We sell flying kits to long-range FPV pilots and to small survey and delivery crews. They want a 10-inch quadcopter that carries a real load and can be repaired in a field.

1. Volume is 1,000 kits a year. Works cost is at most 240 dollars, without battery, camera, video transmitter and radio receiver.
2. It lifts 4 kg strapped under the belly on a 1.1 kg battery. For 10 s bursts it should have lift of 1.4 times its loaded weight.
3. Without payload it hovers for 30 minutes on a 12 Ah, 1.6 kg battery, using four fifths of the charge. The battery must stay put at 3 g.
4. Mass is at most 1.35 kg without battery and the buyer's own equipment.
5. With the rotors turning it stays inside a 650 mm square, the size of our customers' landing pads.
6. Batteries are six-cell, 22.2 V nominal and 25.2 V full, with XT60 plugs (60 A steady, 120 A for 10 s).
7. It must take the buyer's equipment:
   - a 19 mm wide camera on M2 side screws, with adjustable tilt;
   - a video transmitter up to 36 x 36 x 12 mm, on M3 holes in a 30.5 mm square or M2 in a 20 mm square, with an MMCX socket;
   - an SMA aerial.
8. Owners swap parts. Control boards mount by M3 on a 30.5 mm square, motors by four M3 on a 19 mm circle.
9. After a crash, one corner with its motor must be changed in the field with hand keys and no soldering. Kits also ship with the corners off.
10. It flies outdoors in dry weather, 0 to 40 °C.

We have a general workshop for sheet, bar and plate, moulding and printing, and an electronics line. Subcontractors offer castings, pressings, profiles, composites, rubber goods and coatings, and catalogue parts can be bought.

The designer's answer:

**What 4 kg costs in amperes**

The payload and the plug settle most of this machine. I budget 1.1 to 1.2 kg for the bare craft, so it takes off at about 6.3 kg with payload and the 1.1 kg pack. That is 62 N, or 15.5 N a rotor. A 10-inch disc has 0.0507 m², and an ideal rotor needs 15.5^1.5 / √(2 × 1.225 × 0.0507) = 173 W. Four need 692 W. If 55 % of the battery's power reaches the air, the pack gives 1,260 W, or 57 A at 22.2 V. The XT60 bears 60 A, so by this estimate 4 kg leaves almost nothing spare. At 52 % it reaches the limit.

The same sum without payload, at 2.8 kg, gives 17 A. Four fifths of 12 Ah then lasts 34 minutes. For bursts, thrust goes with power to the two-thirds: (120 / 57)^(2/3) = 1.6 times the weight.

**Four discs round a narrow body**

On a 427 mm diagonal, a square layout puts the axes 302 mm apart and leaves 48 mm between the left and right discs. My top deck is 45 mm wide and lies at blade height, so the blades would pass 8 mm from its rear corners, and close to the battery plug that hangs behind it. I stretch the layout sideways to 273 x 328 mm. The discs now pass 17 mm from the deck, and 19 mm remains between front and rear discs. The swept outline is 527 x 582 mm.

The payload hangs below, so the battery goes on top, and the electronics sit in a 35 mm bay between two decks.

A one-piece frame cut from plate has no joints. But even measured only to the motor centres it takes 273 x 328 mm of 7 mm plate, 1.8 kg of aluminium, and one bent corner scraps it. Four separate arms, about 226 x 28 mm, need 0.5 kg. They also come off for shipping and repair, so the frame has separate arms.

**Arms that aim themselves**

Each arm is clamped between the lower deck and a clamp plate by two M3 bolts 24 mm apart. Bolts in 3.2 mm holes would let the motor end wander by over a millimetre. So the arm's root is cut to a point, one flank of which lies on the centre line, where left and right roots butt together. The arm is symmetrical, so one part fits all four corners.

For strength I take 39 N a rotor at full throttle. The outer bolt hole is 158 mm from the motor, and the section there is 14.8 x 7 mm: 39 × 158 / (14.8 × 7² / 6) = 51 MPa. The hole's edge may see three times that, 153 MPa, against a yield of about 500 MPa; fatigue of the anodised arm is to be tested. Stiffness sets the thickness. Beyond the plates the arm bends about 1.2 mm, and a 5 mm arm would bend 3.3 mm.

Carbon laminate is about as stiff and would save some 130 g over the four arms. By estimate the mass limit can be met without it, so the cost aim decides for aluminium so far. The arms are routed from 7075 plate, the lower deck and clamp plate from 2 mm 6061. All are then tumbled and anodised. At 1,000 kits a year routing needs no press tools; it asks only for inside corners that a 2 or 3 mm cutter can reach.

The top deck and the two camera plates carry no rotor loads. They are 2 mm phenolic laminate, which is half the weight of aluminium and doesn't conduct beside the battery leads. Eight turned aluminium standoffs, 6 mm across, hold the decks apart. Each has two flats for a 5 mm spanner, milled in the solid middle between its threads.

**Drive**

Each propeller sits directly on a bought 3115 outrunner of 900 rpm per volt. Hovering with payload takes about 0.25 N m at roughly 9,000 rpm. The motor gives 0.4 N m steadily at 38 A and 0.62 N m at 60 A. It has two 5 x 11 x 5 mm ball bearings. The lower one takes the lift, through the end screw that holds the bell down. A reduction gear would add mass and wear for torque that the motor already has.

The propellers have three blades, 254 mm across with 127 mm pitch, moulded in PA6-GF30, two of each hand. For equal thrust, two such blades would have to turn 1.22 times faster, 16,700 rpm instead of 13,600 at full throttle, which leaves this motor little voltage. I estimate 55 MPa in the blade root at full throttle, to be tested.

**Current, heat and wires**

Separate speed controllers on the arms would be well cooled, but each needs its own pair of battery leads across the joint that must come apart. I use one four-channel board in the middle. Only three motor leads cross to each arm, through a three-pole MR60 plug tied down 120 mm from the motor.

The board sits on silicone grommets. An extruded heat sink lies on its upper transistors through two gap pads, 0.75 mm thick in a 0.5 mm gap, so they are squeezed before the sink meets the grommets. With 38 A in all four motors I estimate 23 W of loss and 58 K over the air. The flight controller stands above on 8 mm spacers. One set of M3 x 35 screws holds the stack and ends 2 mm below the top deck.

The 12 AWG battery leads run under the top deck, 15.2 mm clear of the lower one. That leaves room for a 12 mm transmitter on 3 mm spacers. A tie on a rear standoff takes the pull of the plug. A 1,500 µF capacitor lies over the leads in a moulded TPU cradle. A TPU tail mount holds the SMA jack, pointing 30° up, with its feeder ending in an MMCX plug. Both mouldings push onto the standoffs, with 5.9 mm bores on 6 mm posts.

The nine-wire harness between the boards is a flat loop. The upper socket hangs upside down, so pin 1 joins pin 9. With eight wires, a lead wired pin to pin would put pack voltage on a signal pin. The ninth allows pack voltage on the middle pin and ground on both end pins, and these match whichever way a lead is wired. A lead wired pin to pin still crosses the motor signals, so it must never be fitted.

**Building it and mending it**

The lower deck gets its press nuts, stack screws and end standoffs first. The inner arm bolts stand in the clamp plate as pilots; the arms drop over them, then the deck, then the middle standoffs. The outer bolts follow. Tail mount, boards and heat sink go in from above, the harness plugs in from the front, and cradle and capacitor follow from above. Then come the camera plates, top deck and pads, then motors and plugs. The propellers go on last. Decks and motors share one M3 x 10 screw, so those can't be mixed up.

To change an arm with its motor, the owner opens one releasable cable tie by its tab, parts one plug and takes out two bolts from below with a 2 mm key, while a 5 mm spanner holds the inner bolt's standoff.

**Check against the brief**

- Cost: not costed, so the 240 dollars aren't shown; the parts list must be priced before release. Aluminium instead of carbon, one arm for four corners, routed sheet and catalogue motors serve it.
- 4 kg payload: to be tested, and missed at 40 °C by estimate. With the legs asked for below it needs an estimated 57 × (6.4 / 6.3)^1.5 = 58 A of the plug's 60 A, and reaches 60 A at 21.5 V, where the pilot must land. At 40 °C the air is 8 % thinner and it takes 58 × √(313 / 288) = 60.5 A at 22.2 V, before the buyer's camera and transmitter are added. Weight must come off, first with carbon arms. With the 1.6 kg pack, 4 kg is too much. The payload's strap isn't in the model yet.
- Burst lift: 1.6 by estimate, to be tested. The flight controller is set to hold the total to 120 A, so the four motors never reach their peaks together.
- 30 minutes' hover: 34 by estimate, 32 with legs, to be tested.
- Battery at 3 g: 47 N on the top deck. Even midway on its longest span that gives 47 × 81.5 / 4 / 17.3 = 55 MPa, and phenolic laminate bears about 100 MPa. A loose pack can fall on someone, so the kit needs a 20 x 400 mm hook-and-loop strap, still to be modelled. It goes over the pack and under the top deck, between the stack screws; its grip is to be tested.
- Mass: to be weighed. The pieces add up to 1.14 kg with bare boards, about 1.2 kg with leads and battery strap and 1.3 kg with legs, whose 100 g is a guess; the limit is 1.35 kg.
- 650 mm square: met, 527 x 582 mm.
- Six-cell pack and XT60: met, with motors for 25.2 V, a 50 V capacitor and an XT60.
- Camera, transmitter and aerial: all fit, though the tallest transmitter has only 0.2 mm to spare, and the battery plug must be bent aside on its leads to clear a straight aerial. The camera's tilt is met in part. The slots end at 30°, where a lens 12 mm ahead of its pivot stands at 77 + 12 × cos 30° = 87 mm, still ahead of the top deck's edge at 86 mm. At 60° it would stand at 83 mm, and the deck would hide the upper part of the picture. Even at 30° a wide lens has the deck's front corners in its picture. More tilt needs the deck cut back, and the plug needs a place clear of the aerial.
- Board and motor holes: met, for M3 on a 30.5 mm square and a 19 mm circle.
- Shipping with the corners off: met, as two bolts, a plug and its tie free each.
- Field repair: met. It needs no soldering. A plain cable tie over the plug would take a knife and a spare, and a round standoff that turns with its bolt would take pliers. The releasable tie opens by hand and keeps its tail, so it closes again, and the standoff's flats take a spanner.
- Dry, 0 to 40 °C: to be tested, since the cooling figures are estimates. Motors and boards are not sealed.

Some weak spots stay open. The speed controller isn't meant to carry 38 A steadily in all four channels; a burst asks about that for 10 s, and its heat then must be measured. The bolt heads clear flat ground by only 0.35 mm, so the legs must lift them.

**Turning blades within reach**

There is no switch or fuse, so pulling the plug is the only hard stop. That puts a hand between the rear rotors, so the flight controller must stop all four motors at a switch on the owner's radio, and not start them until that switch is set up. The owner stops them there before reaching for the plug. The program doesn't show these settings yet.

There are no legs, so with a payload the craft stands on it. It can tip there with its blades turning, so it needs legs taller than the payload; 100 g of them brings the craft to 1.3 kg, cuts the hover without payload to 32 minutes and raises the landing voltage from 21 to 21.5 V.

So a safe stand with a payload is missed. The brief doesn't give the payload's height; once that is known, the legs' height, spread and fixing have to be worked out. The model that follows doesn't have them, and they hold up the release.

design.py (build123d, millimetres) builds the pieces and their assembly, and ends with product, the parts list, where each made piece names the folder of its shop programs. Its other words: bodies: what moves as one, the first standing still; joins: how the copies of a body hold; joints: a tree, each at 0 in the pose drawn; flexible: thin and springy; cables: drawn only; order: each copy with the way it comes from, and how far; show: about six seconds of the product at work; in_place: wound, tied or threaded where it sits; carries: the load of its use; yearly: how many are made in a year; spec: the ratings, loads, sizes and flows of such a product; drives: what moves each axis; tools: tool points with their payload; balances: it walks, flies, swims or balances. Part 1 of 2:

FILE: design.py
"""10 inch long-range FPV quadcopter. x forward, y left, z up; it stands on its belly pad."""
import functools
import math

from build123d import *


# Rotor layout
DIAGONAL = 427
MOTOR_X = 136.5
MOTOR_Y = math.sqrt((DIAGONAL / 2) ** 2 - MOTOR_X**2)
# name, side of x, side of y, way of turning from above (1: anticlockwise), angle of the first blade
ROTORS = [("front left", 1, 1, -1, 10), ("front right", 1, -1, 1, 56), ("rear right", -1, -1, -1, 3), ("rear left", -1, 1, 1, 73)]

# The layers, from the floor up
BELLY_PAD_T = 2
CLAMP_T = 2
ARM_T = 7
DECK_T = 2
DECK_GAP = 35
TOP_T = 2
BATTERY_PAD_T = 3
CLAMP_Z = BELLY_PAD_T
ARM_Z = CLAMP_Z + CLAMP_T
DECK_Z = ARM_Z + ARM_T
BAY_Z = DECK_Z + DECK_T
TOP_Z = BAY_Z + DECK_GAP

# Holes and screws
M2_CLEAR = 2.2
M3_CLEAR = 3.2
M3 = 3
M3_TAP_DRILL = 2.5
PRESS_NUT_HOLE = 4.2  # for a self-clinching nut M3
MOTOR_SCREW_L, OUTER_BOLT_L, INNER_BOLT_L, STACK_SCREW_L = 10, 14, 20, 35
DECK_SCREW_L = MOTOR_SCREW_L  # one length for decks and motors, so that none is mixed up
STACK = 30.5  # the standard square of FPV boards, M3
SMALL_STACK = 20  # the smaller standard square, M2

# Standoffs
POST_Y = 15.25
NOSE_POST_X, MID_POST_X, TAIL_POST_X = 92.5, 31.5, -113
POST_D = 6
POST_THREAD, POST_DRILLED, POST_CHAMFER = 10, 12, 0.3
POST_AF, POST_FLAT_L = 5, 8  # flats for a spanner, between the two bores and clear of the sleeves
MID_POSTS = [(sx * MID_POST_X, sy * POST_Y) for _, sx, sy, _, _ in ROTORS]
END_POSTS = [(x, sy * POST_Y) for x in (NOSE_POST_X, TAIL_POST_X) for sy in (1, -1)]
STACK_HOLES = [(sx * STACK / 2, sy * STACK / 2) for _, sx, sy, _, _ in ROTORS]

# Arm: origin on the motor's axis, x outward. Its line runs through the middle standoff.
ARM_W = 18
ARM_ANGLE = math.atan2(MOTOR_Y - POST_Y, MOTOR_X - MID_POST_X)
INNER_BOLT = math.hypot(MOTOR_Y - POST_Y, MOTOR_X - MID_POST_X)
OUTER_BOLT = INNER_BOLT - 24
ARM_ROOT = INNER_BOLT + POST_Y / math.sin(ARM_ANGLE) - 0.03  # left and right roots butt on the centre line, and these flats aim the arms
MOTOR_PCD = 19  # four M3, the standard face of a 3115 motor
SHAFT_RELIEF_D = 9
# Outlines are corners (x, y, radius) of the half on +y.
ARM_OUTLINE = [(34, 0, 6.3), (0, 15.8, 20), (-19, ARM_W / 2, 25), (-ARM_ROOT + ARM_W / 2 / math.tan(ARM_ANGLE), ARM_W / 2, 2), (-ARM_ROOT, 0, 2)]
ARM_WINDOW = [(23.5, 0, 2.2), (10, 7.3, 2)]


def on_arm(back, aside=0):
    """The place on the front left arm so far back from the motor, and so far toward the tail's side."""
    c, s = math.cos(ARM_ANGLE), math.sin(ARM_ANGLE)
    return MOTOR_X - back * c - aside * s, MOTOR_Y - back * s + aside * c


def fore_and_aft(corners):
    """The corners, then their mirror images behind the middle."""
    return corners + [(-x, y, r) for x, y, r in reversed(corners)]


OUTER_BOLTS = [(sx * on_arm(OUTER_BOLT)[0], sy * on_arm(OUTER_BOLT)[1]) for _, sx, sy, _, _ in ROTORS]
LOBE_END = OUTER_BOLT - 8  # where both plates end on the arms

# Lower deck and clamp plate
DECK_HALF = 20.5
NOSE = [(86, 9.8, 2), (NOSE_POST_X + 4.3, 11.2, 3.8), (NOSE_POST_X + 4.3, 19.4, 3.8)]
DECK_LOBE = [(50, DECK_HALF, 5.5), (*on_arm(LOBE_END, -ARM_W / 2), 2), (*on_arm(LOBE_END, ARM_W / 2), 2), (18, DECK_HALF, 6)]
DECK_OUTLINE = NOSE + fore_and_aft(DECK_LOBE) + [(-116.5, 19.3, 8), (-127.5, 12.5, 6), (-131, 0, 22)]
DECK_VENT = [(50.5, 4.5, 3), (44, 12.5, 3), (38.5, 8, 3)]  # one ahead of the clamp plate, one behind
DECK_WINDOWS = [(74.5, 12.5, 16, 2.5), (60.5, 9, 14, 4), (-65, 15, 15, 3), (-85.5, 14, 15, 3)]  # x, length, width, radius
VTX_X = -65  # the video transmitter's two hole squares
TAIL_HOLE_X, TAIL_HOLE_Y, TAIL_HOLE_D = -123.5, 10, 10  # a wide hole between two M3 holes
CLAMP_OUTLINE = fore_and_aft([(37, 9, 4), (*on_arm(LOBE_END, -8), 3), (*on_arm(LOBE_END, 7.5), 3), (19.5, 20, 6)])
KEY_SLOT_W = 4.4  # the key reaches the stack screws through pad and clamp plate

# Top deck and pads
TOP_HALF = 22.5
TOP_OUTLINE = NOSE + [(72, TOP_HALF, 30), (-110, TOP_HALF, 4), (-126, 13, 3), (-126, 8.5, 2), (-111.5, 8.5, 3)]
WINDOW_W, WINDOW_R = 19, 3
TOP_WINDOWS = [(66, 79), (38, 57), (-25, 25), (-78.5, -38)]  # from x, to x
PAD_WINDOWS = [(TOP_WINDOWS[1][0], TOP_WINDOWS[0][1]), *TOP_WINDOWS[2:]]
PAD_HALF = 20.5
PAD_NOTCH = 3.6  # half the width of the notch round a screw head
BATTERY_PAD_OUTLINE = fore_and_aft([(85, PAD_HALF, 3.5), (MID_POST_X + PAD_NOTCH, PAD_HALF, 1), (MID_POST_X + PAD_NOTCH, POST_Y - PAD_NOTCH, 3.4),
                                    (MID_POST_X - PAD_NOTCH, POST_Y - PAD_NOTCH, 3.4), (MID_POST_X - PAD_NOTCH, PAD_HALF, 1)])
BELLY_PAD_OUTLINE = fore_and_aft([(35, POST_Y - PAD_NOTCH, 2), (MID_POST_X - PAD_NOTCH, POST_Y - PAD_NOTCH, 3.4), (MID_POST_X - PAD_NOTCH, 18.5, 1.5), (18, PAD_HALF, 20)])

# Camera plates
CAMERA_W = 19  # the standard micro FPV camera, M2 pivots
CHEEK_T = TOP_T
CHEEK_X = (57, 86)
LOWER_TABS, UPPER_TABS = [(63, 82)], [(59.5, 63.5), (79.5, 82.5)]  # from x, to x
TAB_PLAY, SHEET_PLAY = 0.05, 0.25  # in the slots: along the routed tab, and across the laminate as it is sold
CHEEK_SQUEEZE = 0.05  # the shoulders stand above the standoffs, so the top deck's screws clamp them
CHEEK_H, TAB_SLOT_W = DECK_GAP + CHEEK_SQUEEZE, CHEEK_T + SHEET_PLAY
CUTTER_RELIEF_R = 1.1
CAMERA_PIVOT, CAMERA_TILT_R = (77, 19), 6
CHEEK_WINDOW = (64, DECK_GAP / 2, 6, 22, 2.5)  # x, height, length, width, radius

# Tail mount: origin on the deck, midway between the rear standoffs
SLEEVE_D, SLEEVE_H = 9.6, 10  # height
SLEEVE_BORE = POST_D - 0.1  # grips the standoff, and slides under a hand's push
SADDLE_T = 3
SADDLE_OUTLINE = [(3, POST_Y - 1, 1), (-3, POST_Y - 1, 1), (-8, 9, 4), (-17.5, 7.5, 2)]
FIN_L, FIN_W, FIN_TIP_H, FIN_SPLAY = 29, 6.2, 5, 10
FIN_ROOT_H = SLEEVE_H - 1
AERIAL_GROOVE_W, AERIAL_GROOVE_Z = 2, 3  # takes a receiver's aerial wire
SMA_D, SMA_HOLE, SMA_AF, SMA_THREAD_L, SMA_HEX_T = 6.35, 6.5, 8, 11.4, 2  # SMA bulkhead jack, 1/4-36
SMA_BACK_L = 10  # flange and crimped ferrule
SMA_AT, SMA_RISE = (-9, 0, 10.5), 30  # the jack points aft and up
HOOD_T, HOOD_CHEEK_T, HOOD_TOP, HOOD_FRONT_X = 2.5, 2, 6.5, -3  # the slanted wall that carries it
FEEDER_WAY_W = SMA_AF + 0.5  # at the foot; the cheeks close in on the flange's flats and keep it from turning
SMA_PLANE = Plane(Location(SMA_AT, (0, SMA_RISE - 90, 0)))
DRAFT = 1

# Propeller 10 x 5, three blades: origin under the hub
PROP_D, PROP_PITCH, BLADES = 254, 127, 3
HUB_D, HUB_H, HUB_BORE = 18, 9.1, 5  # the standard hub for an M5 propeller shaft; the reamed bore centres it
HUB_POCKETS, HUB_POCKET_D, HUB_POCKET_R, HUB_POCKET_DEPTH = 6, 3, 5.7, 6.5
BLADE_ROOT = 5
BLADE_NOSE_Z = 7.4  # height of the leading edge
BLADE_CAMBER, BLADE_LAND = 0.04, 0.7
FULL_PITCH_R = 42  # further in, the blade keeps the angle that it has here
TIP_R = 6
# radius, trailing edge, leading edge, thickness
BLADE_ROWS = [(2, -5, 5, 4.4), (12, -6.9, 8.4, 4.4), (22, -8.2, 10.2, 4.3), (32, -9.8, 11.3, 4.1), (42, -10.6, 12, 3.8), (52, -9.9, 12.3, 3.5), (62, -8.9, 12.3, 3.2),
              (72, -7.9, 12, 2.9), (82, -6.9, 11.4, 2.6), (92, -5.9, 10.4, 2.3), (102, -4.9, 9.1, 2), (112, -4, 7.1, 1.7), (122, -3.1, 4.7, 1.4), (132, -2.2, 2, 1.1)]

# Motor 3115, 12 teeth and 14 poles: origin on its mounting face, leads toward -x
MOTOR_FOOT_D, MOTOR_FOOT_T = 26, 4
MOTOR_TUBE_D, MOTOR_TUBE_H = 13.5, 24
SHAFT_D, BEARING_D, BEARING_W, BEARING_SPLIT_D = 5, 11, 5, 6.9  # bearing 685
BEARING_Z = (3, MOTOR_TUBE_H - BEARING_W)
STATOR_D, STATOR_H, STATOR_Z, TEETH = 31, 15, 7.5, 12
YOKE_D, TOOTH_W, SHOE_T, SLOT_MOUTH = 17.5, 2.4, 1, 1.8
COIL_RISE = 2
AIR_GAP, POLES = 0.25, 14
BELL_D, FLUX_RING_T, FLUX_RING_Z = 37.2, 1, (6, 25)
SEAT_D, SEAT_Z, SHAFT_TOP = 14, 30, 46.5
COLLAR_D = BEARING_SPLIT_D - 0.1
SPOKES = 5
END_WASHER_T = 0.5

# Leads and plugs
PHASE_WIRE_D, BATTERY_WIRE_D, CAP_WIRE_D, SIGNAL_WIRE_D = 2.3, 4.3, 1.8, 0.8  # 18, 12, 20 and 30 AWG
FEEDER_D = 1.8  # RG178
LEAD_PITCH, LEAD_Z, LEAD_START, SHRINK_END = 2.7, 2.2, 18, 33  # where the leads leave the motor
MR60_BACK = 120  # from the motor to the middle of the mated pair
MR60_W, MR60_H, MR60_R, MR60_PITCH = 19.5, 8.4, 2.5, 6
MR60_BODY, MR60_COVER, MR60_CUP = 8, 8.5, 3
TIE_W, TIE_T = 2.5, 1
TIE_TAIL = 20  # left on the releasable ties, so that they can be closed again
XT60_W, XT60_H, XT60_L, XT60_COVER, XT60_PITCH, XT60_CUP = 15.6, 8.1, 13.5, 8, 7.2, 4
XT60_AT, XT60_ROLL = (-138, 8, TOP_Z - 8), 50
TIED_LEADS_Y = POST_Y - POST_D / 2 - BATTERY_WIRE_D  # the battery leads pass the rear left standoff side by side
SH_PITCH, SH_H, SH_L, SH_GRIP, SH_TONGUE, SH_PINCH = 1, 2.9, 4.25, 2, 1.7, 0.05  # JST SH
CAMERA_PLUG_AT, VTX_PLUG_AT = (79, 0), (-88, 0.5)  # the free ends of the two video leads
MMCX_AT, MMCX_D, MMCX_L = (-96, 10), 3.6, 12  # the free end of the aerial's feeder
# Net and colour of each wire, from right to left. The leads and the sockets of both boards follow these lists.
HARNESS = {"GND": "black", "CURRENT": "white", "TELEMETRY": "purple", "M1": "blue", "VBAT": "red",  # pack voltage and ground match either way round
           "M2": "green", "M3": "yellow", "M4": "orange", "GND 2": "black"}
CAMERA_LEAD = {"GND": "brown", "+5V": "orange", "CAMERA": "yellow"}
VTX_LEAD = {"GND": "black", "VBAT": "red", "VIDEO": "purple", "TX4": "white"}  # four ways, so that pack voltage doesn't fit the camera's plug

# Capacitor: under the top deck, clear of the video transmitter's room
CAP_D, CAP_L, CAP_PITCH, CAP_LEAD_D, CAP_BEAD = 18, 25, 7.5, 0.8, 3
CAP_X, CAP_Z = -31, TOP_Z - CAP_D / 2
CAP_LEG_X, CAP_LEG_DROP = 2.5, 6  # its legs are cut short and bent down
CAP_SLEEVE_D, CAP_SLEEVE_L = 2.6, 8
CRADLE_X, CRADLE_T, CRADLE_WEB = (-6.5, 0), 2, 4  # from the rear middle standoffs
CRADLE_DRAFT = 3  # of its two ends, along which the mould's halves shut on each other
CRADLE_GRIP, CRADLE_RIB_H, CRADLE_RIB_W = 0.1, 0.35, 1  # the rib lies in the can's bead

# Board stack
BOARD_T, BOARD_HOLE, BOARD_R = 1.6, 4, 3
NUT_H = 2.4
GROMMET_D, GROMMET_H, GROMMET_FOOT = 6, 6.6, 3.5
SPACER_D, SPACER_H = 6, 8
FET_X, FET_Y, FET_H = (2.9, 8.7, 21.4), 14.7, 1  # three 5 x 6 half bridges in each quarter of the speed controller
SINK_L, SINK_RAIL_Y, SINK_RAIL_T = 48, (10.3, 18.2), 2  # its two rails lie on the transistors
SINK_RELIEF, SINK_BASE_T = 1.8, 1.5  # the middle clears the chips and the harness socket
SINK_FINS, SINK_FIN_T, SINK_FIN_H, SINK_PITCH, SINK_R = 8, 1, 5, 3.2, 0.4
GAP_PAD_SQUEEZE = 0.25  # the pad is thicker than its gap, so the sink bears on the transistors before it meets the grommets
GAP_PAD_T = GROMMET_H - GROMMET_FOOT - BOARD_T - FET_H + GAP_PAD_SQUEEZE
GAP_PAD_NOTCH = GROMMET_D / 2 + 0.2
SINK_Z = BAY_Z + NUT_H + GROMMET_H
GROMMET_Z = (BAY_Z + NUT_H, SINK_Z + SINK_RAIL_T + SPACER_H)
ESC_Z, FC_Z = (z + GROMMET_FOOT for z in GROMMET_Z)
ESC_L, ESC_W, ESC_TONGUE_X, ESC_TONGUE_W = 51, 44, -33, 22  # the battery pads lie on a tongue between the standoffs
FC_W = 38
PHASE_PAD_X, PHASE_PAD_Y = (*FET_X[:2], 14.5), 20.1  # mirrored to the four corners
SUPPLY_PAD_X, SUPPLY_LEAD_Y = -28.6, 7  # plus on the right
CAP_HOLE_X, CAP_HOLE_Y, CAP_HOLE_D = -26.5, 2.4, 1.3
SUPPLY_LEAD_Z = CAP_Z - math.sqrt(((CAP_D + BATTERY_WIRE_D) / 2) ** 2 - SUPPLY_LEAD_Y**2)  # close under the can, 15 above the deck
HARNESS_Y, CAMERA_SOCKET_Y, VTX_SOCKET_Y = -3.5, 6, -8.2

ESC_OUTLINE = [(ESC_L / 2, ESC_W / 2, BOARD_R), (-ESC_L / 2, ESC_W / 2, BOARD_R), (-ESC_L / 2, ESC_TONGUE_W / 2, 1), (ESC_TONGUE_X, ESC_TONGUE_W / 2, 1)]
RAIL_INSIDE, RAIL_OUTSIDE = (y - STACK / 2 for y in SINK_RAIL_Y)  # from the line of the stack screws
GAP_PAD_OUTLINE = [(RAIL_OUTSIDE, STACK / 2 - GAP_PAD_NOTCH, 0.5), *[(-GAP_PAD_NOTCH, STACK / 2 + side * GAP_PAD_NOTCH, GROMMET_D / 2) for side in (-1, 1)],
                   (RAIL_OUTSIDE, STACK / 2 + GAP_PAD_NOTCH, 0.5), (RAIL_OUTSIDE, SINK_L / 2, 0.5), (RAIL_INSIDE, SINK_L / 2, 0.5)]

UP = (Align.CENTER, Align.CENTER, Align.MIN)
DOWN = (Align.CENTER, Align.CENTER, Align.MAX)


def all_round(half):
    """The corners, then their mirror images on -y."""
    return half + [(x, -y, r) for x, y, r in reversed(half) if y]


def outline(half):
    """A sketch that is symmetric about x, from the rounded corners of its half."""
    corners = all_round(half)
    with BuildSketch() as sketch:
        Polygon(*[(x, y) for x, y, _ in corners], align=None)
        for x, y, radius in corners:
            fillet(sketch.vertices().sort_by_distance((x, y, 0))[0], radius)
    return sketch.sketch


def windows(spans):
    with BuildSketch() as sketch:
        for start, end in spans:
            with Locations(((start + end) / 2, 0)):
                RectangleRounded(end - start, WINDOW_W, WINDOW_R)
    return sketch.sketch


def lower_tab_slots():
    """Square ends locate the camera plates fore and aft; the cutter's reliefs lie beside the tabs."""
    with BuildSketch() as sketch:
        for start, end in LOWER_TABS:
            with Locations(((start + end) / 2, 0)), GridLocations(0, CAMERA_W + CHEEK_T, 1, 2):
                Rectangle(end - start + TAB_PLAY, TAB_SLOT_W)
                with GridLocations(end - start + TAB_PLAY - 2 * CUTTER_RELIEF_R, TAB_SLOT_W, 2, 2):
                    Circle(CUTTER_RELIEF_R)
    return sketch.sketch


def upper_tab_slots():
    with BuildSketch() as sketch:
        for start, end in UPPER_TABS:
            with Locations(((start + end) / 2, 0)), GridLocations(0, CAMERA_W + CHEEK_T, 1, 2):
                SlotCenterToCenter(end - start, TAB_SLOT_W)
    return sketch.sketch


def key_slots():
    with BuildSketch() as sketch:
        with PolarLocations((STACK + SMALL_STACK) / 4 * math.sqrt(2), 4, 45):
            SlotCenterToCenter((STACK - SMALL_STACK) / 2 * math.sqrt(2), KEY_SLOT_W)
    return sketch.sketch


# The frame, routed from sheet

def make_arm():
    with BuildPart() as arm:
        extrude(outline(ARM_OUTLINE), ARM_T)
        extrude(outline(ARM_WINDOW), ARM_T, mode=Mode.SUBTRACT)
        Hole(SHAFT_RELIEF_D / 2)
        with PolarLocations(MOTOR_PCD / 2, 4, 45):
            Hole(M3_CLEAR / 2)
        with Locations((-OUTER_BOLT, 0), (-INNER_BOLT, 0)):
            Hole(M3_CLEAR / 2)
    return arm.part


def make_clamp_plate():
    with BuildPart() as plate:
        extrude(outline(CLAMP_OUTLINE), CLAMP_T)
        extrude(key_slots(), CLAMP_T, mode=Mode.SUBTRACT)
        with Locations(*MID_POSTS, *OUTER_BOLTS):
            Hole(M3_CLEAR / 2)
    return plate.part


def make_lower_deck():
    with BuildPart() as deck:
        extrude(outline(DECK_OUTLINE), DECK_T)
        with BuildSketch():
            with PolarLocations(0, 2):
                add(outline(DECK_VENT))
            for x, length, width, radius in DECK_WINDOWS:
                with Locations((x, 0)):
                    RectangleRounded(length, width, radius)
            add(lower_tab_slots())
        extrude(amount=DECK_T, mode=Mode.SUBTRACT)
        with Locations(*MID_POSTS, *END_POSTS, *STACK_HOLES, (TAIL_HOLE_X, TAIL_HOLE_Y), (TAIL_HOLE_X, -TAIL_HOLE_Y)):
            Hole(M3_CLEAR / 2)
        with Locations(*OUTER_BOLTS):
            Hole(PRESS_NUT_HOLE / 2)
        with Locations((VTX_X, 0)):
            with GridLocations(STACK, STACK, 2, 2):
                Hole(M3_CLEAR / 2)
            with GridLocations(SMALL_STACK, SMALL_STACK, 2, 2):
                Hole(M2_CLEAR / 2)
        with Locations((TAIL_HOLE_X, 0)):
            Hole(TAIL_HOLE_D / 2)
    return deck.part


def make_top_deck():
    with BuildPart() as deck:
        extrude(outline(TOP_OUTLINE), TOP_T)
        extrude(windows(TOP_WINDOWS), TOP_T, mode=Mode.SUBTRACT)
        extrude(upper_tab_slots(), TOP_T, mode=Mode.SUBTRACT)
        with Locations(*MID_POSTS, *END_POSTS):
            Hole(M3_CLEAR / 2)
    return deck.part


def make_camera_plate():
    """Drawn flat: x as on the frame, y up from the lower deck."""
    with BuildPart() as plate:
        with BuildSketch() as sketch:
            with Locations((sum(CHEEK_X) / 2, CHEEK_H / 2)):
                Rectangle(CHEEK_X[1] - CHEEK_X[0], CHEEK_H)
            for tabs, shoulder, rise in ((LOWER_TABS, 0, -DECK_T), (UPPER_TABS, CHEEK_H, TOP_T - CHEEK_SQUEEZE)):
                for start, end in tabs:
                    with Locations(((start + end) / 2, shoulder + rise / 2)):
                        Rectangle(end - start, abs(rise))
                    with Locations((start - CUTTER_RELIEF_R, shoulder), (end + CUTTER_RELIEF_R, shoulder)):
                        Circle(CUTTER_RELIEF_R, mode=Mode.SUBTRACT)
            with Locations(CHEEK_WINDOW[:2]):
                RectangleRounded(*CHEEK_WINDOW[2:], mode=Mode.SUBTRACT)
            with BuildLine(mode=Mode.PRIVATE):
                tilt = CenterArc(CAMERA_PIVOT, CAMERA_TILT_R, 180, 30)  # the camera's second screw locks its tilt; further up, the top deck hides the picture
            SlotArc(tilt, M2_CLEAR, mode=Mode.SUBTRACT)
        extrude(amount=CHEEK_T)
        with Locations(CAMERA_PIVOT):
            Hole(M2_CLEAR / 2)
    return plate.part


def make_standoff():
    point = M3_TAP_DRILL / 2 / math.tan(math.radians(59))
    with BuildPart() as post:
        Cylinder(POST_D / 2, DECK_GAP, align=UP)
        chamfer(post.edges().filter_by(GeomType.CIRCLE), POST_CHAMFER)
        for end in (Plane.XY, Plane((0, 0, DECK_GAP), z_dir=(0, 0, -1))):
            with Locations(end):
                Cylinder(M3 / 2, POST_THREAD, align=UP, mode=Mode.SUBTRACT)
                Cylinder(M3_TAP_DRILL / 2, POST_DRILLED, align=UP, mode=Mode.SUBTRACT)
            with Locations(end.offset(POST_DRILLED)):
                Cone(M3_TAP_DRILL / 2, 0, point, align=UP, mode=Mode.SUBTRACT)
        with Locations((0, 0, DECK_GAP / 2)), GridLocations(0, POST_AF + POST_D, 1, 2):
            Box(POST_D, POST_D, POST_FLAT_L, mode=Mode.SUBTRACT)
    return post.part


def make_battery_pad():
    with BuildPart() as pad:
        extrude(outline(BATTERY_PAD_OUTLINE), BATTERY_PAD_T)
        extrude(windows(PAD_WINDOWS), BATTERY_PAD_T, mode=Mode.SUBTRACT)
    return pad.part


def make_belly_pad():
    with BuildPart() as pad:
        extrude(outline(BELLY_PAD_OUTLINE), BELLY_PAD_T)
        extrude(key_slots(), BELLY_PAD_T, mode=Mode.SUBTRACT)
    return pad.part


def sleeve():
    """Slides over a standoff."""
    with BuildPart() as part:
        Cone(SLEEVE_D / 2, SLEEVE_D / 2 - SLEEVE_H * math.tan(math.radians(DRAFT)), SLEEVE_H, align=UP)
    return part.part


def sleeve_bore():
    """With a lead-in for the standoff at each end."""
    bore, mouth = SLEEVE_BORE / 2, 0.4
    with BuildPart() as part:
        with BuildSketch(Plane.XZ):
            Polygon((0, 0), (bore + mouth, 0), (bore, mouth), (bore, SLEEVE_H - mouth), (bore + mouth, SLEEVE_H), (0, SLEEVE_H), align=None)
        revolve()
    return part.part


def hood_point(out, height=None):
    """x and z on the hood's slanted wall, so far out from its inner face: at that height, or else at its top edge."""
    top = SMA_PLANE.from_local_coords((HOOD_TOP, 0, out))
    height = top.Z if height is None else height
    return top.X - (top.Z - height) * math.tan(math.radians(SMA_RISE)), height


def drafted(corners, width):
    """A side outline, so wide at z = 0 and narrower above."""
    with BuildPart() as part:
        with BuildSketch(Plane.XZ):
            Polygon(*corners, align=None)
        extrude(amount=width, both=True)
        with BuildSketch(Plane.YZ):
            Trapezoid(width, DECK_GAP, 90 - DRAFT, align=(Align.CENTER, Align.MIN))
        extrude(amount=FIN_L, both=True, mode=Mode.INTERSECT)
    return part.part


def feeder_way():
    """The room under the hood, open to the front and below."""
    return drafted([hood_point(0, 0), (SLEEVE_D, 0), hood_point(0)], FEEDER_WAY_W)


def moulded_tail_mount():
    with BuildPart() as fin:
        with BuildSketch():
            with Locations((-FIN_L / 2, 0)):
                RectangleRounded(FIN_L, FIN_W, 1)
        extrude(amount=FIN_ROOT_H, taper=DRAFT)
        with BuildSketch(Plane.XZ):
            Polygon((-FIN_L, FIN_TIP_H), (-SLEEVE_D / 2, FIN_ROOT_H), (-FIN_L, FIN_ROOT_H), align=None)
        extrude(amount=FIN_W, both=True, mode=Mode.SUBTRACT)
        with BuildSketch(Plane.XY.offset(AERIAL_GROOVE_Z)):
            with Locations((-FIN_L / 2 - SLEEVE_D / 4, 0)):
                SlotOverall(FIN_L - SLEEVE_D / 2 - 4, AERIAL_GROOVE_W)
        extrude(amount=FIN_ROOT_H, taper=-DRAFT, mode=Mode.SUBTRACT)
    with BuildPart() as mount:
        extrude(outline(SADDLE_OUTLINE), SADDLE_T)
        for side in (1, -1):
            with Locations(Location((0, side * POST_Y, 0), -side * FIN_SPLAY)):
                add(fin.part)
                add(sleeve())
                add(sleeve_bore(), mode=Mode.SUBTRACT)
        add(drafted([hood_point(HOOD_T, SADDLE_T), (HOOD_FRONT_X, SADDLE_T), hood_point(0), hood_point(HOOD_T)], FEEDER_WAY_W + 2 * HOOD_CHEEK_T))
        add(feeder_way(), mode=Mode.SUBTRACT)
    return mount.part


def make_tail_mount():
    with BuildPart() as mount:
        add(moulded_tail_mount())
        with Locations(SMA_PLANE):
            Cylinder(SMA_HOLE / 2, HOOD_T, align=UP, mode=Mode.SUBTRACT)
    return mount.part


def arch(radius, start, end):
    """Round the capacitor's axis, with drafted sides down to z = 0."""
    with BuildPart() as part:
        with BuildSketch(Plane.YZ.offset(start)):
            foot = radius + CAP_D / 2 * math.tan(math.radians(DRAFT))
            with BuildLine():
                Polyline((-radius, CAP_D / 2), (-foot, 0), (foot, 0), (radius, CAP_D / 2))
                CenterArc((0, CAP_D / 2), radius, 0, 180)
            make_face()
        extrude(amount=end - start)
    return part.part


def cradle_ends():
    """The wedge between the cradle's two leaning ends."""
    with BuildPart() as wedge:
        with BuildSketch(Plane.XZ), Locations((sum(CRADLE_X) / 2, 0)):
            Trapezoid(CRADLE_X[1] - CRADLE_X[0], CAP_D + 2 * CRADLE_T, 90 - CRADLE_DRAFT, align=(Align.CENTER, Align.MIN))
        extrude(amount=POST_Y, both=True)
    return wedge.part


def cradle_room():
    """The can's bed, less the rib."""
    bed, bead = CAP_D / 2 - CRADLE_GRIP, CAP_X - CAP_BEAD + MID_POST_X
    with BuildPart() as room:
        add(arch(bed, CRADLE_X[0], bead - CRADLE_RIB_W / 2))
        add(arch(bed - CRADLE_RIB_H, *CRADLE_X))
        add(arch(bed, bead + CRADLE_RIB_W / 2, CRADLE_X[1]))
    return room.part


def make_capacitor_cradle():
    """Holds the can against the top deck. Drawn upside down, origin midway between its standoffs."""
    with BuildPart() as cradle:
        add(arch(CAP_D / 2 + CRADLE_T, *CRADLE_X))
        with BuildSketch(), Locations((CRADLE_X[1] - CRADLE_WEB / 2, 0)):
            Rectangle(CRADLE_WEB, 2 * POST_Y - 3)
        extrude(amount=SLEEVE_H, taper=CRADLE_DRAFT)
        add(cradle_ends(), mode=Mode.INTERSECT)
        with GridLocations(0, 2 * POST_Y, 1, 2):
            add(sleeve())
            add(sleeve_bore(), mode=Mode.SUBTRACT)
        add(cradle_room(), mode=Mode.SUBTRACT)
    return cradle.part


# The propellers

def camber_line(row, s):
    """y and z of the blade's mean line at s, from 0 at the leading edge to 1 at the trailing edge."""
    radius, trail, lead, _ = row
    width, slope = lead - trail, PROP_PITCH / (2 * math.pi * max(radius, FULL_PITCH_R))
    return lead - s * width, BLADE_NOSE_Z + width * (4 * BLADE_CAMBER * s * (1 - s) - s * slope)


def aerofoil(row):
    points = []
    for k in range(-6, 7):
        s = (k / 6) ** 2
        y, z = camber_line(row, s)
        points.append(Vector(row[0], y, z + k / 6 * (1.3 * (row[3] - BLADE_LAND / 2) * (1 - s) + BLADE_LAND / 2)))
    skin = Edge.make_spline(points, parameters=list(range(len(points))))
    return Face(Wire([skin, Edge.make_line(points[-1], points[0])]))


@functools.cache
def make_propeller_ccw():
    tip = PROP_D / 2
    with BuildPart() as blade:
        loft([aerofoil(row) for row in BLADE_ROWS])
        with BuildSketch(Plane.XY.offset(-HUB_H)):
            with BuildLine():
                Polyline((tip - TIP_R, 5), (tip - TIP_R, 20), (BLADE_ROOT, 20), (BLADE_ROOT, -20), (tip, -20), (tip, 5 - TIP_R))
                RadiusArc((tip, 5 - TIP_R), (tip - TIP_R, 5), -TIP_R)
            make_face()
        extrude(amount=3 * HUB_H, mode=Mode.INTERSECT)
    lean = HUB_H / 2 * math.tan(math.radians(DRAFT))
    with BuildPart() as propeller:
        with BuildSketch(Plane.XZ):
            Polygon((HUB_BORE / 2, 0), (HUB_D / 2 - lean, 0), (HUB_D / 2, HUB_H / 2), (HUB_D / 2 - lean, HUB_H), (HUB_BORE / 2, HUB_H), align=None)
        revolve()
        with PolarLocations(0, BLADES):
            add(blade.part)
        with PolarLocations(HUB_POCKET_R, HUB_POCKETS):
            Cone(HUB_POCKET_D / 2, HUB_POCKET_D / 2 - 0.15, HUB_POCKET_DEPTH, align=UP, mode=Mode.SUBTRACT)
    return propeller.part


def make_propeller_cw():
    with BuildPart() as propeller:
        add(mirror(make_propeller_ccw(), Plane.XZ, mode=Mode.PRIVATE))
    return propeller.part


# The boards, bare

def make_speed_controller():
    with BuildPart() as board:
        extrude(outline(ESC_OUTLINE), BOARD_T)
        with Locations(*STACK_HOLES):
            Hole(BOARD_HOLE / 2)
        with Locations((CAP_HOLE_X, CAP_HOLE_Y), (CAP_HOLE_X, -CAP_HOLE_Y)):
            Hole(CAP_HOLE_D / 2)
    return board.part


def make_flight_controller():
    with BuildPart() as board:
        with BuildSketch():
            RectangleRounded(FC_W, FC_W, BOARD_R)
        extrude(amount=BOARD_T)
        with Locations(*STACK_HOLES):
            Hole(BOARD_HOLE / 2)
    return board.part


# The speed controller's cooling

def make_heat_sink():
    """An extruded profile with its fins along the flight path; the stack's nuts press it onto the gap pads."""
    top = SINK_RELIEF + SINK_BASE_T
    with BuildPart() as sink:
        with BuildSketch(Plane.YZ) as section:
            Rectangle(2 * SINK_RAIL_Y[1], SINK_RAIL_T, align=(Align.CENTER, Align.MIN))
            Rectangle((SINK_FINS - 1) * SINK_PITCH + SINK_FIN_T, top, align=(Align.CENTER, Align.MIN))
            with GridLocations(SINK_PITCH, 0, SINK_FINS, 1):
                Rectangle(SINK_FIN_T, top + SINK_FIN_H, align=(Align.CENTER, Align.MIN))
            Rectangle(2 * SINK_RAIL_Y[0], SINK_RELIEF, align=(Align.CENTER, Align.MIN), mode=Mode.SUBTRACT)
            fillet(section.vertices(), SINK_R)
        extrude(amount=SINK_L / 2, both=True)
        with Locations(*STACK_HOLES):
            Hole(M3_CLEAR / 2)
    return sink.part


def make_gap_pad():
    """Lies on one row of transistors, notched round the grommets; x runs outward from the line of the stack screws."""
    with BuildPart() as pad:
        extrude(outline(GAP_PAD_OUTLINE), GAP_PAD_T)
    return pad.part


# The motor, bought as one unit

def ring(outer, inner, height, z=0):
    with BuildPart() as part:
        with BuildSketch(Plane.XY.offset(z)):
            Circle(outer / 2)
            Circle(inner / 2, mode=Mode.SUBTRACT)
        extrude(amount=height)
    return part.part


def make_motor_base():
    with BuildPart() as base:
        with BuildSketch():
            Circle(MOTOR_FOOT_D / 2)
            with PolarLocations(MOTOR_FOOT_D / 2 + 1, 4):
                Circle(5.5, mode=Mode.SUBTRACT)  # air and leads pass between the four lugs
        extrude(amount=MOTOR_FOOT_T)
        Cylinder(MOTOR_TUBE_D / 2, MOTOR_TUBE_H, align=UP)
        Cylinder(MOTOR_TUBE_D / 2 + 0.8, STATOR_Z, align=UP)  # the stator's shoulder
        Hole(BEARING_D / 2 - 0.8)
        Cylinder(BEARING_D / 2, BEARING_Z[0] + BEARING_W, align=UP, mode=Mode.SUBTRACT)
        with Locations((0, 0, BEARING_Z[1])):
            Cylinder(BEARING_D / 2, BEARING_W, align=UP, mode=Mode.SUBTRACT)
        with PolarLocations(MOTOR_PCD / 2, 4, 45):
            Hole(M3 / 2)
    return base.part


def make_motor_stator():
    with BuildPart() as stator:
        with BuildSketch(Plane.XY.offset(STATOR_Z)):
            Circle(STATOR_D / 2)
            Circle(STATOR_D / 2 - SHOE_T, mode=Mode.SUBTRACT)
            with PolarLocations(STATOR_D / 2, TEETH, 180 / TEETH):
                Rectangle(3 * SHOE_T, SLOT_MOUTH, mode=Mode.SUBTRACT)
            with PolarLocations((STATOR_D - SHOE_T) / 4, TEETH):
                Rectangle((STATOR_D - SHOE_T) / 2, TOOTH_W)
            Circle(YOKE_D / 2)
            Circle(MOTOR_TUBE_D / 2, mode=Mode.SUBTRACT)
        extrude(amount=STATOR_H)
    return stator.part


def make_motor_winding():
    middle = STATOR_Z + STATOR_H / 2
    with BuildPart() as coil:
        for radius, width in ((YOKE_D / 2 + 0.2, 4.2), (STATOR_D / 2 - SHOE_T - 0.5, 6.6)):
            with BuildSketch(Plane.YZ.offset(radius)), Locations((0, middle)):
                RectangleRounded(width, STATOR_H + 2 * COIL_RISE, 1.9)
        loft()
        with Locations((0, 0, middle)):
            Box(STATOR_D, TOOTH_W, STATOR_H, mode=Mode.SUBTRACT)
    with BuildPart() as winding:
        with PolarLocations(0, TEETH):
            add(coil.part)
        add(ring(25.6, 21, 1, STATOR_Z - COIL_RISE - 0.4))  # the wires that cross from coil to coil
        for y in (-LEAD_PITCH, 0, LEAD_PITCH):  # the three phase ends
            with Locations((-11.6, y, LEAD_Z)):
                Cylinder(0.7, STATOR_Z - COIL_RISE - LEAD_Z, align=UP)
            with BuildSketch(Plane.YZ.offset(-LEAD_START)), Locations((y, LEAD_Z)):
                Circle(PHASE_WIRE_D / 2 + 0.05)
            extrude(amount=LEAD_START - 10.6)
    return winding.part


def make_motor_lead_sleeve():
    with BuildPart() as sleeve:
        with BuildSketch(Plane.YZ.offset(-SHRINK_END)), Locations((0, LEAD_Z)):
            SlotOverall(4 * LEAD_PITCH, 2 * LEAD_Z)
            with GridLocations(LEAD_PITCH, 0, 3, 1):
                Circle(PHASE_WIRE_D / 2 + 0.05, mode=Mode.SUBTRACT)
        extrude(amount=SHRINK_END - MOTOR_FOOT_D / 2 - 1)
    return sleeve.part


def make_motor_bearing_outer():
    return ring(BEARING_D, BEARING_SPLIT_D + 0.1, BEARING_W)


def make_motor_bearing_inner():
    return ring(BEARING_SPLIT_D, SHAFT_D, BEARING_W)


def make_motor_flux_ring():
    return ring(BELL_D, BELL_D - 2 * FLUX_RING_T, FLUX_RING_Z[1] - FLUX_RING_Z[0], FLUX_RING_Z[0])


def make_motor_magnets():
    """Fourteen arc magnets on their film of adhesive."""
    bore = BELL_D - 2 * FLUX_RING_T
    with BuildPart() as magnets:
        add(ring(bore, STATOR_D + 2 * AIR_GAP, STATOR_H + 1, STATOR_Z - 1))
        with PolarLocations(bore / 2 - 1.7, POLES):
            Box(3, 1.4, 4 * STATOR_H, mode=Mode.SUBTRACT)
    return magnets.part


def make_motor_bell_cap():
    rim, bore, top = BELL_D / 2, BELL_D / 2 - FLUX_RING_T, FLUX_RING_Z[1]
    with BuildPart() as cap:
        with BuildSketch(Plane.XZ):
            Polygon((SHAFT_D / 2, top), (COLLAR_D / 2, top), (SEAT_D / 2, top + 1.5), (bore - 1.2, top), (bore - 1.2, top - 2),
                    (bore, top - 2), (bore, top), (rim, top), (rim, top + 1), (rim - 0.8, top + 1.9), (SEAT_D / 2, SEAT_Z - 1), (SEAT_D / 2, SEAT_Z), (SHAFT_D / 2, SEAT_Z), align=None)
        revolve()
        with BuildSketch(Plane.XY.offset(top - 2)) as vents:
            Circle(bore - 1.4)
            Circle(SEAT_D / 2 + 1, mode=Mode.SUBTRACT)
            with PolarLocations(rim / 2, SPOKES):
                Rectangle(rim, 4.2, mode=Mode.SUBTRACT)
            fillet(vents.vertices(), 2)
            with PolarLocations(12.5, SPOKES):
                SlotOverall(6.5, 1.3)
        extrude(amount=SEAT_Z - top + 2, mode=Mode.SUBTRACT)
        with Locations((0, 0, SEAT_Z)), PolarLocations(SEAT_D / 2 - 1, 12):
            Box(3, 0.7, 0.6, mode=Mode.SUBTRACT)  # the serrations that grip the hub
    return cap.part


def make_motor_shaft():
    with BuildPart() as shaft:
        with Locations((0, 0, BEARING_Z[0])):
            Cylinder(SHAFT_D / 2, SHAFT_TOP - BEARING_Z[0], align=UP)
            chamfer(shaft.edges().group_by(Axis.Z)[-1], 0.4)
            Cylinder(M3 / 2, 7, align=UP, mode=Mode.SUBTRACT)
        with Locations((0, 0, MOTOR_TUBE_H)):
            Cylinder(COLLAR_D / 2, FLUX_RING_Z[1] - MOTOR_TUBE_H, align=UP)  # the nut draws propeller and bell against this collar
        with Locations((0, 0, SHAFT_TOP)):
            Hole(0.8, 6)
    return shaft.part


def make_motor_end_screw():
    """M3 with its captive washer; it holds the bell down."""
    with BuildPart() as screw:
        add(ring(COLLAR_D, M3, END_WASHER_T))
        Cylinder(M3 / 2, END_WASHER_T, align=UP)
        with Locations((0, 0, END_WASHER_T)):
            add(button_screw(6))
    return screw.part


# Fasteners

def button_screw(length):
    """ISO 7380 M3."""
    with BuildPart() as screw:
        with BuildSketch(Plane.XZ):
            with BuildLine():
                Polyline((1.15, 1.65), (0, 1.65), (0, -length), (1.15, -length), (M3 / 2, 0.35 - length), (M3 / 2, 0), (2.85, 0), (2.85, 0.25))
                RadiusArc((2.85, 0.25), (1.15, 1.65), -3)
            make_face()
        revolve()
        with BuildSketch(Plane.XY.offset(0.6)):
            RegularPolygon(1, 6, major_radius=False)
        extrude(amount=2, mode=Mode.SUBTRACT)
    return screw.part


def hex_nut(flats, height, bore):
    with BuildPart() as nut:
        with BuildSketch():
            RegularPolygon(flats / 2, 6, major_radius=False)
        extrude(amount=height)
        Cone(flats / 2 + 1.7 * height, flats / 2 - 0.05, height, align=UP, mode=Mode.INTERSECT)
        Hole(bore / 2)
    return nut.part


def make_deck_screw():
    return button_screw(DECK_SCREW_L)


def make_motor_screw():
    return button_screw(MOTOR_SCREW_L)


def make_outer_arm_bolt():
    return button_screw(OUTER_BOLT_L)


def make_inner_arm_bolt():
    return button_screw(INNER_BOLT_L)


def make_stack_screw():
    return button_screw(STACK_SCREW_L)


def make_stack_nut():
    return hex_nut(5.5, NUT_H, M3)


def make_stack_lock_nut():
    with BuildPart() as nut:
        add(hex_nut(5.5, NUT_H, M3))
        add(ring(5.2, M3, 1.6, NUT_H))
        chamfer(nut.edges().group_by(Axis.Z)[-1].sort_by(SortBy.RADIUS)[-1], 0.4)
    return nut.part


def make_press_nut():
    """Self-clinching M3."""
    with BuildPart() as nut:
        Cylinder(3.15, 1.5, align=UP)
        Cylinder(PRESS_NUT_HOLE / 2, 0.9, align=DOWN)
        Hole(M3 / 2)
    return nut.part


def make_propeller_nut():
    """DIN 6926 M5."""
    with BuildPart() as nut:
        add(hex_nut(8, 5, SHAFT_D))
        with BuildSketch(Plane.XZ):
            Polygon((SHAFT_D / 2, 0), (5.9, 0), (5.9, 1), (3.8, 1.9), (3.8, 6.4), (3.1, 7.1), (SHAFT_D / 2, 7.1), align=None)
        revolve()
    return nut.part


def make_grommet():
    with BuildPart() as grommet:
        add(ring(GROMMET_D, M3 + 0.1, GROMMET_H))
        chamfer(grommet.edges().filter_by(GeomType.CIRCLE).group_by(SortBy.RADIUS)[-1], 0.4)
        add(ring(GROMMET_D + 1, BOARD_HOLE, BOARD_T, GROMMET_FOOT), mode=Mode.SUBTRACT)
    return grommet.part


def make_stack_spacer():
    return ring(SPACER_D, M3_CLEAR, SPACER_H)


def make_plug_tie():
    """Releasable, drawn closed round arm and plug; origin on the arm's top face."""
    with BuildPart() as tie:
        with BuildSketch(Plane.YZ) as bundle:
            with Locations((0, MR60_H / 2)):
                RectangleRounded(MR60_W, MR60_H, MR60_R)
            with Locations((0, -ARM_T / 2)):
                Rectangle(ARM_W, ARM_T)
            with Locations((0, (MR60_R - ARM_T) / 2)):
                Trapezoid(MR60_W, ARM_T + MR60_R, math.degrees(math.atan2(ARM_T + MR60_R, (MR60_W - ARM_W) / 2)), rotation=180)
            inside = bundle.sketch_local
            offset(amount=TIE_T)
            add(inside, mode=Mode.SUBTRACT)
        extrude(amount=TIE_W / 2, both=True)
        with BuildSketch(Plane.XZ.offset(-MR60_W / 2 - 0.2)), Locations((0, 2)):
            RectangleRounded(4.7, 5, 1)
        extrude(amount=-3.6)
        with Locations((0, MR60_W / 2 + 3.5, 2)):
            Box(TIE_W, TIE_TAIL, TIE_T, align=(Align.CENTER, Align.MIN, Align.CENTER))
    return tie.part


def make_lead_tie():
    """Takes the pull of the battery plug. It lies aslant round standoff and leads; drawn flat, x across the frame."""
    post, lead = ((d * math.sqrt(2) + TIE_W) / 2 for d in (POST_D, BATTERY_WIRE_D))
    inside = outline([(POST_Y + POST_D / 2, post + 0.4, POST_D / 2), (TIED_LEADS_Y - BATTERY_WIRE_D, lead, BATTERY_WIRE_D / 2)])
    with BuildPart() as tie:
        with BuildSketch():
            offset(inside, TIE_T)
            add(inside, mode=Mode.SUBTRACT)
        extrude(amount=TIE_W / 2, both=True)
        with Locations((TIED_LEADS_Y - BATTERY_WIRE_D - 0.2, 0, 0)):
            Box(3.6, 5, 4.7, align=(Align.MAX, Align.CENTER, Align.CENTER))
    return tie.part


# Plugs and the capacitor. Each lies along x.

def mr60_body():
    """One housing from x = 0 back to its three solder cups."""
    with BuildPart() as body:
        with BuildSketch(Plane.YZ):
            RectangleRounded(MR60_W, MR60_H, MR60_R)
        extrude(amount=MR60_BODY)
        with BuildSketch(Plane.YZ.offset(MR60_BODY)), GridLocations(MR60_PITCH, 0, 3, 1):
            Circle(2)
        extrude(amount=MR60_CUP)
    return body.part


def mr60_nose():
    """The keyed nose of the socket, with its three 3.5 mm contacts."""
    with BuildSketch(Plane.YZ) as nose:
        RectangleRounded(MR60_W - 2, MR60_H - 2, MR60_R - 1)
        with Locations((MR60_PITCH / 2, MR60_H / 2 - 1)):
            Rectangle(1.2, 2, mode=Mode.SUBTRACT)
        with GridLocations(MR60_PITCH, 0, 3, 1):
            Circle(1.75, mode=Mode.SUBTRACT)
    return nose.sketch


def make_phase_plug():
    with BuildPart() as plug:
        add(mr60_body())
        extrude(mr60_nose(), MR60_BODY - 2, mode=Mode.SUBTRACT)
    return plug.part


def make_phase_socket():
    with BuildPart() as socket:
        add(mr60_body(), rotation=(0, 0, 180))
        extrude(mr60_nose(), MR60_BODY - 2)
    return socket.part


def phase_cover():
    with BuildPart() as cover:
        with BuildSketch(Plane.YZ.offset(MR60_BODY)):
            RectangleRounded(MR60_W, MR60_H, MR60_R)
        extrude(amount=MR60_COVER)
        chamfer(cover.edges().group_by(Axis.X)[-1], 0.5)
        with Locations((MR60_BODY + 5, 0, 0)), GridLocations(1.5, 0, 3, 1), Locations((0, 0, MR60_H / 2), (0, 0, -MR60_H / 2)):
            Box(0.6, MR60_W - 2 * MR60_R - 1, 0.6, mode=Mode.SUBTRACT)  # finger grip
        with BuildSketch(Plane.YZ.offset(MR60_BODY)), GridLocations(MR60_PITCH, 0, 3, 1):
            Circle(2)
        extrude(amount=MR60_COVER, mode=Mode.SUBTRACT)
    return cover.part


def make_phase_plug_cover():
    return phase_cover()


def make_phase_socket_cover():
    return phase_cover()


def xt60_section(x, wall=0):
    """The XT60 outline, keyed by two cut corners on the minus side."""
    with BuildSketch(Plane.YZ.offset(x)) as section:
        Rectangle(XT60_W - 2 * wall, XT60_H - 2 * wall)
        chamfer(section.vertices().group_by(Axis.X)[-1], 2.6 - wall / 2)
        fillet(section.vertices(), 0.6)
    return section.sketch


def make_battery_plug():
    with BuildPart() as plug:
        extrude(xt60_section(-XT60_L), XT60_L)
        extrude(xt60_section(-XT60_L, 0.8), 8, mode=Mode.SUBTRACT)
        with BuildSketch(Plane.YZ), GridLocations(XT60_PITCH, 0, 2, 1):
            Circle(1.75)
        extrude(amount=-XT60_L, mode=Mode.SUBTRACT)
    return plug.part


def make_battery_plug_pin():
    with BuildPart() as pin:
        with BuildSketch(Plane.XY):
            Polygon((1 - XT60_L, 0), (XT60_CUP, 0), (XT60_CUP, 2.25), (0, 2.25), (0, 1.75), (1.8 - XT60_L, 1.75), (1 - XT60_L, 1), align=None)
        revolve(axis=Axis.X)
        with Locations((1 - XT60_L, 0, 0)):
            Box(10, 0.4, 4, mode=Mode.SUBTRACT)
    return pin.part


def make_battery_plug_cover():
    with BuildPart() as cover:
        extrude(xt60_section(0), XT60_COVER)
        with BuildSketch(Plane.YZ), GridLocations(XT60_PITCH, 0, 2, 1):
            Circle(2.25)
        extrude(amount=XT60_COVER, mode=Mode.SUBTRACT)
    return cover.part

def make_capacitor():
    """Origin on the can's sealed end."""
    with BuildPart() as capacitor:
        with BuildSketch() as can:
            Rectangle(CAP_L, CAP_D / 2, align=(Align.MAX, Align.MIN))
            fillet(can.vertices().group_by(Axis.Y)[-1], 1)
            with Locations((-CAP_BEAD, CAP_D / 2 + 0.4)):
                Circle(1, mode=Mode.SUBTRACT)  # the bead that crimps the seal
            with Locations((2 - CAP_L, CAP_D / 2)):
                Circle(0.3, mode=Mode.SUBTRACT)  # the seam round its far end
        revolve(axis=Axis.X)
        with Locations((-CAP_L, 0, 0)):
            Box(0.4, 0.5, CAP_D - 6, mode=Mode.SUBTRACT)  # the vent's score
            Box(0.4, CAP_D - 6, 0.5, mode=Mode.SUBTRACT)
        for y in (CAP_PITCH / 2, -CAP_PITCH / 2):
            with BuildLine() as leg:
                FilletPolyline((0, y, 0), (CAP_LEG_X, y, 0), (CAP_LEG_X, y, -CAP_LEG_DROP), radius=1)
            with BuildSketch(Plane.YZ), Locations((y, 0)):
                Circle(CAP_LEAD_D / 2)
            sweep(path=leg.line)
    return capacitor.part


def make_capacitor_sleeve():
    """Shrunk over a leg and the end of the wire that is soldered to it; origin where they meet."""
    leg = CAP_LEG_DROP - 1
    with BuildPart() as tube:
        add(ring(CAP_SLEEVE_D, CAP_LEAD_D, leg))
        add(ring(CAP_SLEEVE_D, CAP_WIRE_D, CAP_SLEEVE_L - leg, leg - CAP_SLEEVE_L))
    return tube.part


def sh_socket(ways):
    """JST SH side-entry socket; origin on the board, under the middle of its mouth."""
    with BuildPart() as socket:
        Box(SH_L, (ways + 2) * SH_PITCH, SH_H, align=(Align.MAX, Align.CENTER, Align.MIN))
        add(sh_plug(ways, SH_TONGUE - SH_PINCH), mode=Mode.SUBTRACT)
    return socket.part


def sh_plug(ways, tongue=SH_TONGUE):
    with BuildPart() as plug:
        with Locations((0, 0, SH_H / 2)):
            Box(SH_GRIP, (ways + 1) * SH_PITCH, SH_H, align=(Align.MIN, Align.CENTER, Align.CENTER))
            Box(3, (ways + 0.4) * SH_PITCH, tongue, align=(Align.MAX, Align.CENTER, Align.CENTER))
        with Locations((0, ways * SH_PITCH / 2 - 0.3, SH_H / 2)):
            Box(3, 0.6, SH_TONGUE / 2 + 0.3, align=(Align.MAX, Align.CENTER, Align.MIN))  # key
    return plug.part


def make_harness_socket():
    return sh_socket(len(HARNESS))


def make_harness_plug():
    return sh_plug(len(HARNESS))


def make_video_socket():
    return sh_socket(len(CAMERA_LEAD))


def make_video_plug():
    return sh_plug(len(CAMERA_LEAD))


def make_transmitter_socket():
    return sh_socket(len(VTX_LEAD))


def make_transmitter_plug():
    return sh_plug(len(VTX_LEAD))


def make_aerial_jack():
    """SMA bulkhead jack, crimped on its feeder; origin on the flange's bearing face, thread along z."""
    with BuildPart() as jack:
        add(hex_nut(SMA_AF, SMA_HEX_T, 1.3), rotation=(180, 0, 0))
        add(ring(5.5, 1.3, 2, -SMA_HEX_T - 2))
        add(ring(3.2, FEEDER_D, SMA_BACK_L - SMA_HEX_T - 2, -SMA_BACK_L))
        add(ring(SMA_D, 1.3, SMA_THREAD_L))
        chamfer(jack.edges().group_by(Axis.Z)[-1].sort_by(SortBy.RADIUS)[-1], 0.4)
        with Locations((0, 0, SMA_THREAD_L)):
            Hole(2.3, 1.9)  # takes the nose of the aerial's plug
    return jack.part


def make_aerial_nut():
    return hex_nut(SMA_AF, SMA_HEX_T, SMA_D)


def make_feeder_plug():
    """Straight MMCX plug, which snaps into the video transmitter; origin where the feeder enters."""
    with BuildPart() as plug:
        with BuildSketch():
            Polygon((0, 0), (MMCX_L, 0), (MMCX_L, 1.2), (MMCX_L - 3, 1.2), (MMCX_L - 3, MMCX_D / 2), (5, MMCX_D / 2), (5, 1.4), (0, 1.4), align=None)
        revolve(axis=Axis.X)
    return plug.part


# Places

FLIP = Rot(180, 0, 0)
ARM_PLACES = [Location((sx * MOTOR_X, sy * MOTOR_Y, DECK_Z), math.degrees(math.atan2(sy * math.sin(ARM_ANGLE), sx * math.cos(ARM_ANGLE)))) for _, sx, sy, _, _ in ROTORS]
ROTOR_PLACES = [Location((sx * MOTOR_X, sy * MOTOR_Y, DECK_Z), angle) for _, sx, sy, _, angle in ROTORS]
PLUG_PLACES = [place * Pos(-MR60_BACK, 0, MR60_H / 2) for place in ARM_PLACES]
XT60_PLACE = Location(XT60_AT, (XT60_ROLL, 0, 0))
LEAD_TIE_PLACE = Plane((TAIL_POST_X, 0, XT60_AT[2]), x_dir=(0, 1, 0), z_dir=(1, 0, 1)).location
HARNESS_PLACES = [Pos(ESC_L / 2, HARNESS_Y, ESC_Z + BOARD_T), Pos(FC_W / 2, HARNESS_Y, FC_Z) * FLIP]
# Each video lead: its socket under the flight controller, then its free plug on the deck
CAMERA_PLACES = [Pos(FC_W / 2, CAMERA_SOCKET_Y, FC_Z) * FLIP, Location((*CAMERA_PLUG_AT, BAY_Z), 180)]
VTX_PLACES = [Location((-FC_W / 2, VTX_SOCKET_Y, FC_Z), 180) * FLIP, Location((*VTX_PLUG_AT, BAY_Z))]
CAP_LEG_ENDS = [Pos(CAP_X + CAP_LEG_X, side * CAP_PITCH / 2, CAP_Z - CAP_LEG_DROP) for side in (-1, 1)]
TAIL_PLACE = Pos(TAIL_POST_X, 0, BAY_Z)
JACK_PLACE = TAIL_PLACE * SMA_PLANE.location
MMCX_PLACE = Pos(*MMCX_AT, BAY_Z + MMCX_D / 2)

if __name__ == "__main__":
    arm, camera_plate, standoff, grommet = make_arm(), make_camera_plate(), make_standoff(), make_grommet()
    deck_screw, motor_screw, outer_bolt, inner_bolt = make_deck_screw(), make_motor_screw(), make_outer_arm_bolt(), make_inner_arm_bolt()
    stack_screw, stack_nut, lock_nut, press_nut = make_stack_screw(), make_stack_nut(), make_stack_lock_nut(), make_press_nut()
    base, stator, winding, lead_sleeve = make_motor_base(), make_motor_stator(), make_motor_winding(), make_motor_lead_sleeve()
    outer_ring, inner_ring, shaft, end_screw = make_motor_bearing_outer(), make_motor_bearing_inner(), make_motor_shaft(), make_motor_end_screw()
    cap, flux_ring, magnets = make_motor_bell_cap(), make_motor_flux_ring(), make_motor_magnets()
    clockwise, anticlockwise, propeller_nut = make_propeller_cw(), make_propeller_ccw(), make_propeller_nut()
    plug, socket, plug_cover, socket_cover, tie = make_phase_plug(), make_phase_socket(), make_phase_plug_cover(), make_phase_socket_cover(), make_plug_tie()
    harness_socket, harness_plug, video_socket, video_plug = make_harness_socket(), make_harness_plug(), make_video_socket(), make_video_plug()
    battery_pin, transmitter_plug, leg_sleeve = make_battery_plug_pin(), make_transmitter_plug(), make_capacitor_sleeve()
    gap_pad, spacer = make_gap_pad(), make_stack_spacer()
    assembly = Compound(children=[
        Pos(0, 0, DECK_Z) * make_lower_deck(),  # Lower deck-1
        Pos(0, 0, CLAMP_Z) * make_clamp_plate(),  # Clamp plate-1
        Pos(0, 0, TOP_Z) * make_top_deck(),  # Top deck-1
        Pos(0, 0, 0) * make_belly_pad(),  # Belly pad-1
        Pos(0, 0, TOP_Z + TOP_T) * make_battery_pad(),  # Battery pad-1
        *[place * Pos(0, 0, -ARM_T) * arm for place in ARM_PLACES],  # Arm
        *[Location((0, y, BAY_Z), (90, 0, 0)) * camera_plate for y in (CAMERA_W / 2 + CHEEK_T, -CAMERA_W / 2)],  # Camera plate
        *[Pos(x, y, BAY_Z) * standoff for x, y in MID_POSTS + END_POSTS],  # Standoff
        *[Pos(x, y, TOP_Z + TOP_T) * deck_screw for x, y in MID_POSTS + END_POSTS],  # Deck screw
        *[Pos(x, y, DECK_Z) * FLIP * deck_screw for x, y in END_POSTS],  # Deck screw
        *[Pos(x, y, BAY_Z) * press_nut for x, y in OUTER_BOLTS],  # Press nut
        *[Pos(x, y, CLAMP_Z) * FLIP * outer_bolt for x, y in OUTER_BOLTS],  # Outer arm bolt
        *[Pos(x, y, CLAMP_Z) * FLIP * inner_bolt for x, y in MID_POSTS],  # Inner arm bolt
        TAIL_PLACE * make_tail_mount(),  # Tail mount-1
        JACK_PLACE * make_aerial_jack(),  # Aerial jack-1
        JACK_PLACE * Pos(0, 0, HOOD_T) * make_aerial_nut(),  # Aerial nut-1
        MMCX_PLACE * make_feeder_plug(),  # Feeder plug-1
        *[Pos(x, y, DECK_Z) * FLIP * stack_screw for x, y in STACK_HOLES],  # Stack screw
        *[Pos(x, y, BAY_Z) * stack_nut for x, y in STACK_HOLES],  # Stack nut
        *[Pos(x, y, z) * grommet for z in GROMMET_Z for x, y in STACK_HOLES],  # Grommet
        *[Pos(x, y, GROMMET_Z[1] + GROMMET_H) * lock_nut for x, y in STACK_HOLES],  # Stack lock nut
        Pos(0, 0, ESC_Z) * make_speed_controller(),  # Speed controller-1
        *[Location((0, side * STACK / 2, SINK_Z - GAP_PAD_T), side * 90) * gap_pad for side in (1, -1)],  # Gap pad
        Pos(0, 0, SINK_Z) * make_heat_sink(),  # Heat sink-1
        *[Pos(x, y, SINK_Z + SINK_RAIL_T) * spacer for x, y in STACK_HOLES],  # Stack spacer
        Pos(0, 0, FC_Z) * make_flight_controller(),  # Flight controller-1
